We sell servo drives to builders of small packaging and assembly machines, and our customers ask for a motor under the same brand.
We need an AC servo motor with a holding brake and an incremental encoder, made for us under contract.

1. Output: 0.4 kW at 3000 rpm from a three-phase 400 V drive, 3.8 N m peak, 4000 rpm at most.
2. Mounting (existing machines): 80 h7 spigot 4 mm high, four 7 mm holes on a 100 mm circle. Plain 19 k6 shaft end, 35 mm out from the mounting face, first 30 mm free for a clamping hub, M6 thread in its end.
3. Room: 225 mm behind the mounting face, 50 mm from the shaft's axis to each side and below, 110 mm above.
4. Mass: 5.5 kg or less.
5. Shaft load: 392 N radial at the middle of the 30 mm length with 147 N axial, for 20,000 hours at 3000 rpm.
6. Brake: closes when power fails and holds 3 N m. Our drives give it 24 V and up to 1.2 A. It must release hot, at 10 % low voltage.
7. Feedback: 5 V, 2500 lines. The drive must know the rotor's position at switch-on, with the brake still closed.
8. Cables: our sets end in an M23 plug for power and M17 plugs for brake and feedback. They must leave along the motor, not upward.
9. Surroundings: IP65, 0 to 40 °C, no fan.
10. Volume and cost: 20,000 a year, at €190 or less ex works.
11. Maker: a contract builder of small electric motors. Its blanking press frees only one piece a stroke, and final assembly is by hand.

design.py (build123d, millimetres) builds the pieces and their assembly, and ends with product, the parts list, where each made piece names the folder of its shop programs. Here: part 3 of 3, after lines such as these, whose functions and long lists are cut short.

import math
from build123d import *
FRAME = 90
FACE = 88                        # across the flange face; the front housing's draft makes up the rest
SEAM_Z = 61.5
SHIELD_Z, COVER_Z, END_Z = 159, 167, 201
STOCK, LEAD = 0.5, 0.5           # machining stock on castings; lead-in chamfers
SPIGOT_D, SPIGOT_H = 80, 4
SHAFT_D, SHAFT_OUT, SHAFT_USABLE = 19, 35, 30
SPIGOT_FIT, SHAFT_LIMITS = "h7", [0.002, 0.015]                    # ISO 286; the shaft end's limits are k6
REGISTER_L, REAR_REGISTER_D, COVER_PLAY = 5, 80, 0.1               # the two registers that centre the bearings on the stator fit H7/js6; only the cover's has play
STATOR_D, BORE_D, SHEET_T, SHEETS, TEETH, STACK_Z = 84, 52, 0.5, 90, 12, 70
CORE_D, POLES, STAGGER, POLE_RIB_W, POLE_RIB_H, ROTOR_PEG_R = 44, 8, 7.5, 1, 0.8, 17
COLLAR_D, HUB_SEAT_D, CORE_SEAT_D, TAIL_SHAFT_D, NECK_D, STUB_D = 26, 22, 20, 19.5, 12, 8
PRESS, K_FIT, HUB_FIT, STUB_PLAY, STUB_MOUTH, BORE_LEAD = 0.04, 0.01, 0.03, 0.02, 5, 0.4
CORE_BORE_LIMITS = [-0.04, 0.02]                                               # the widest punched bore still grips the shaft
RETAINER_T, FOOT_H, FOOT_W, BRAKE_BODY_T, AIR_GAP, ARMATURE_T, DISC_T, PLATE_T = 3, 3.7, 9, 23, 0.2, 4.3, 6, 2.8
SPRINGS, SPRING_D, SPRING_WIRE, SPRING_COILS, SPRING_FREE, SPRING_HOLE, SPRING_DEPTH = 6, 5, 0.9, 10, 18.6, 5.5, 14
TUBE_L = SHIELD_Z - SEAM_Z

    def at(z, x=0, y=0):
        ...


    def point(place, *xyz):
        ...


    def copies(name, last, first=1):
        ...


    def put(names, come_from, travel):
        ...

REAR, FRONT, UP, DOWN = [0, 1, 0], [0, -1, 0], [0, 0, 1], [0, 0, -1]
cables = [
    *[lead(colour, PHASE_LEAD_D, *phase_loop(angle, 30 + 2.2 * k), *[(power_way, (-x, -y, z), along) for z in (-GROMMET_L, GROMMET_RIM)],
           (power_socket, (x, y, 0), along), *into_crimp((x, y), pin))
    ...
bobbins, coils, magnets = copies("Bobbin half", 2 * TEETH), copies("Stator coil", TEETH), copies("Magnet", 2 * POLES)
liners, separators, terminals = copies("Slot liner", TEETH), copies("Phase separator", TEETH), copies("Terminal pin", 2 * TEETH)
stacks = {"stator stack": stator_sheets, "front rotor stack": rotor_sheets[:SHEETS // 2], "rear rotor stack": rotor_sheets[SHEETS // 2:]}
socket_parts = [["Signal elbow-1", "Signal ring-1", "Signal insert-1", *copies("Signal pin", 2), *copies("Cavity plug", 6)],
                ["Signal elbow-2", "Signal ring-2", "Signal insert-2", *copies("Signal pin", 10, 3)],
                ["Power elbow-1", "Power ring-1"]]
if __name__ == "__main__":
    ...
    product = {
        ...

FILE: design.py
        "drives": [
            # 1.1 N m an ampere; rated at 3000 rpm, and 4000 rpm at most, where the winding induces 266 V between phases
            {"joint": "shaft", "by": ["Stator coil-1", "Magnet-1"], "rated": 1.27, "peak": 3.8, "speed": 4000 * 6, "brake": True},
        ],
        "tools": [{"on": "Shaft-1", "at": point(at(SHAFT_USABLE / 2 - SHAFT_OUT)), "payload_kg": 40}],
        "cables": cables,
        "order": [
            # Each stack leaves the die interlocked, and is handled as one piece from there on
            *[{"group": name, "steps": [{"put": stack[:1]}, *[put(sheet, REAR, 5) for sheet in stack[1:]]]} for name, stack in stacks.items()],
            {"group": "brake", "steps": [
                {"group": "brake winding", "steps": [
                    {"put": ["Brake spool-1"]},
                    {"put": ["Brake coil-1"], "in_place": "wound"},
                    put("Brake header-1", REAR, 20)]},      # the wire's ends are soldered to its tags
                {"put": ["Brake body-1"]},
                put("@brake winding", REAR, 25),
                put(copies("Brake spring", SPRINGS), REAR, 20),
                put(copies("Brake spacer", 3), REAR, 20),
                put("Brake armature-1", REAR, 15),
                put("Friction disc-1", REAR, 15),      # on a square mandrel, which centres it until the springs hold it
                put("Brake plate-1", REAR, 15),
                put(copies("Plate screw", 3), REAR, 30)]},      # they reach their threads before the springs are loaded
            {"group": "rotor", "steps": [
                {"put": ["Shaft-1"]},
                put("Hub key-1", UP, 15),
                put("Brake hub-1", REAR, 135),
                put("Balance ring-1", REAR, 125),
                put("Core key-1", UP, 15),
                put("@front rotor stack", REAR, 120),
                put(magnets[:POLES], REAR, 120),
                put("@rear rotor stack", REAR, 95),
                put(magnets[POLES:], REAR, 95),
                put("Balance ring-2", REAR, 75),
                {"put": ["Rotor band-1"], "in_place": "wound"},
                put(["Rear bearing inner ring-1", "Rear bearing outer ring-1"], REAR, 40),
                put("@brake", FRONT, 100)]},      # closed, by hand and in plain sight: the press never has to find the disc
            {"group": "stator unit", "steps": [
                {"group": "stator", "steps": [
                    {"put": ["@stator stack"]},
                    put(liners, REAR, 55),
                    *[put(bobbins[k:TEETH:2], REAR, 15) for k in (0, 1)],
                    *[put(bobbins[TEETH + k::2], FRONT, 15) for k in (0, 1)],
                    put(terminals, REAR, 10),
                    {"put": coils, "in_place": "wound"},
                    put(separators, REAR, 65),
                    put("Link board-1", REAR, 15)]},      # with its three leads, a power pin crimped on each
                {"put": ["Stator housing-1"]},
                put("Stator dowel-1", DOWN, 10),
                put("@stator", FRONT, 80),
                {"put": ["Stator potting-1"], "in_place": "poured"},
                # The power socket is threaded over the leads part by part, while the housing is open
                put("Housing grommet-1", UP, 15),
                put("Earth lug-1", UP, 15),      # with its lead and the earth pin
                put("Earth washer-1", UP, 15),
                put("Earth screw-1", UP, 15),
                put("Socket O-ring-2", UP, 15),
                put("Power riser-1", UP, 20),
                put("Socket O-ring-4", UP, 15),
                put("Power flange-1", UP, 20),
                put(copies("Power socket screw", 4), UP, 35),
                put(socket_parts[2], UP, 20),
                {"group": "power contacts", "steps": [{"put": ["Power insert-1", "Earth clip-1"]}, put(copies("Power pin", 4), FRONT, 25)]},
                put("@power contacts", REAR, 30)]},      # the phase leads' slack is drawn back from inside, and laced into one loop along the wall
            {"group": "shield", "steps": [
                {"put": ["Rear shield-1"]},
                put("Rear O-ring-1", FRONT, 15),
                put("Rear O-ring-2", REAR, 15),
                put("Wave washer-1", FRONT, 20),
                put("Creep O-ring-1", FRONT, 15)]},
            {"put": ["Front housing-1"]},
            put(["Front bearing outer ring-1", "Front bearing inner ring-1"], REAR, 70),
            put("Bearing retainer-1", REAR, 55),
            put(copies("Retainer screw", 3), REAR, 60),
            put("@rotor", REAR, 110),      # with a sleeve under the bearing's inner ring
            put(copies("Brake screw", 3), REAR, 110),
            put("Circlip-1", FRONT, 50),
            put("Shaft seal-1", FRONT, 45),      # over a sleeve that covers the shaft's shoulder
            put("Front O-ring-1", REAR, 125),
            put("@stator unit", REAR, 130),
            put(copies("Housing screw", 4), FRONT, 85),
            put("@shield", REAR, 40),
            put(copies("Shield screw", 4), REAR, 30),
            put(["Encoder case-1", "Encoder hub-1", "Encoder board-1"], REAR, 20),
            put("Encoder screw-1", REAR, 25),
            put(copies("Tether screw", 2), REAR, 30),      # direct current through the winding holds the rotor on a pole, and the case is turned until U switches
            put("Encoder plug-1", UP, 40),
            put("Encoder cover-1", REAR, 35),
            put(copies("Cover screw", 4), REAR, 45),
            # The brake's plug hangs on its socket's leads, with seals, riser and flange threaded over them
            put("Brake plug-1", UP, 20),
            put("Socket O-ring-1", UP, 15),
            put("Brake riser-1", UP, 20),
            put(["Socket O-ring-3", "Socket O-ring-5"], UP, 15),
            put(copies("Signal flange", 2), UP, 20),
            put([*copies("Brake socket screw", 4), *copies("Encoder socket screw", 4)], UP, 35),
            *[put(parts, UP, 20) for parts in socket_parts[:2]],
        ],
        "show": [
            {"move": {"brake": AIR_GAP}, "seconds": 0.4},
            {"move": {"shaft": 90}, "seconds": 0.7},
            {"move": {"shaft": 180}, "seconds": 0.7},
            {"move": {"shaft": 1080}, "seconds": 2.2},
            {"move": {"shaft": 0}, "seconds": 2},
            {"move": {"brake": 0}, "seconds": 0.4},
        ],
        "tolerances": {
            "Front housing": {"features": [{"at": [STATOR_D / 2, 0, SEAM_Z + REGISTER_L - 2 * LEAD], "size": "js6"},
                                           {"at": [SPIGOT_D / 2, 0, -SPIGOT_H / 2], "size": SPIGOT_FIT}]},
            "Shaft": {"features": [{"at": [(SHAFT_D + K_FIT) / 2, 0, SHAFT_USABLE / 2 - SHAFT_OUT], "size": [round(limit - K_FIT, 3) for limit in SHAFT_LIMITS]}]},
            "Rotor lamination": {"features": [{"at": [0, -CORE_SEAT_D / 2, SHEET_T / 2], "size": CORE_BORE_LIMITS}]},
            "Stator housing": {"datums": [[FACE / 2, 0, 0], [STATOR_D / 2, 0, REGISTER_L]],
                               "features": [{"at": [STATOR_D / 2, 0, REGISTER_L], "size": "H7"},
                                            {"at": [REAR_REGISTER_D / 2, 0, TUBE_L - REGISTER_L], "size": "H7", "position": 0.02}]},
            "Rear shield": {"features": [{"at": [REAR_REGISTER_D / 2, 0, 2 * LEAD - REGISTER_L], "size": "js6"}]},
        },
        "stands": False,
        "mounted": ["Front housing-1"],
        "carries": [{"on": ["Shaft-1"], "newtons": 392}],
        "spec": {
            "size": [FRAME, END_Z + SHAFT_OUT, None],
            "grams": 4800,
            "volts": 400, "watts": 400, "ip": 65,
            "mates": [["Front housing-1", "PCD 100"], ["Shaft-1", "M6"]],
            "loads": [{"joint": "shaft", "newton_metres": 3.8}, {"on": "Shaft-1", "newtons": 147, "way": REAR, "at": point(at(-SHAFT_OUT))}],
        },
    }
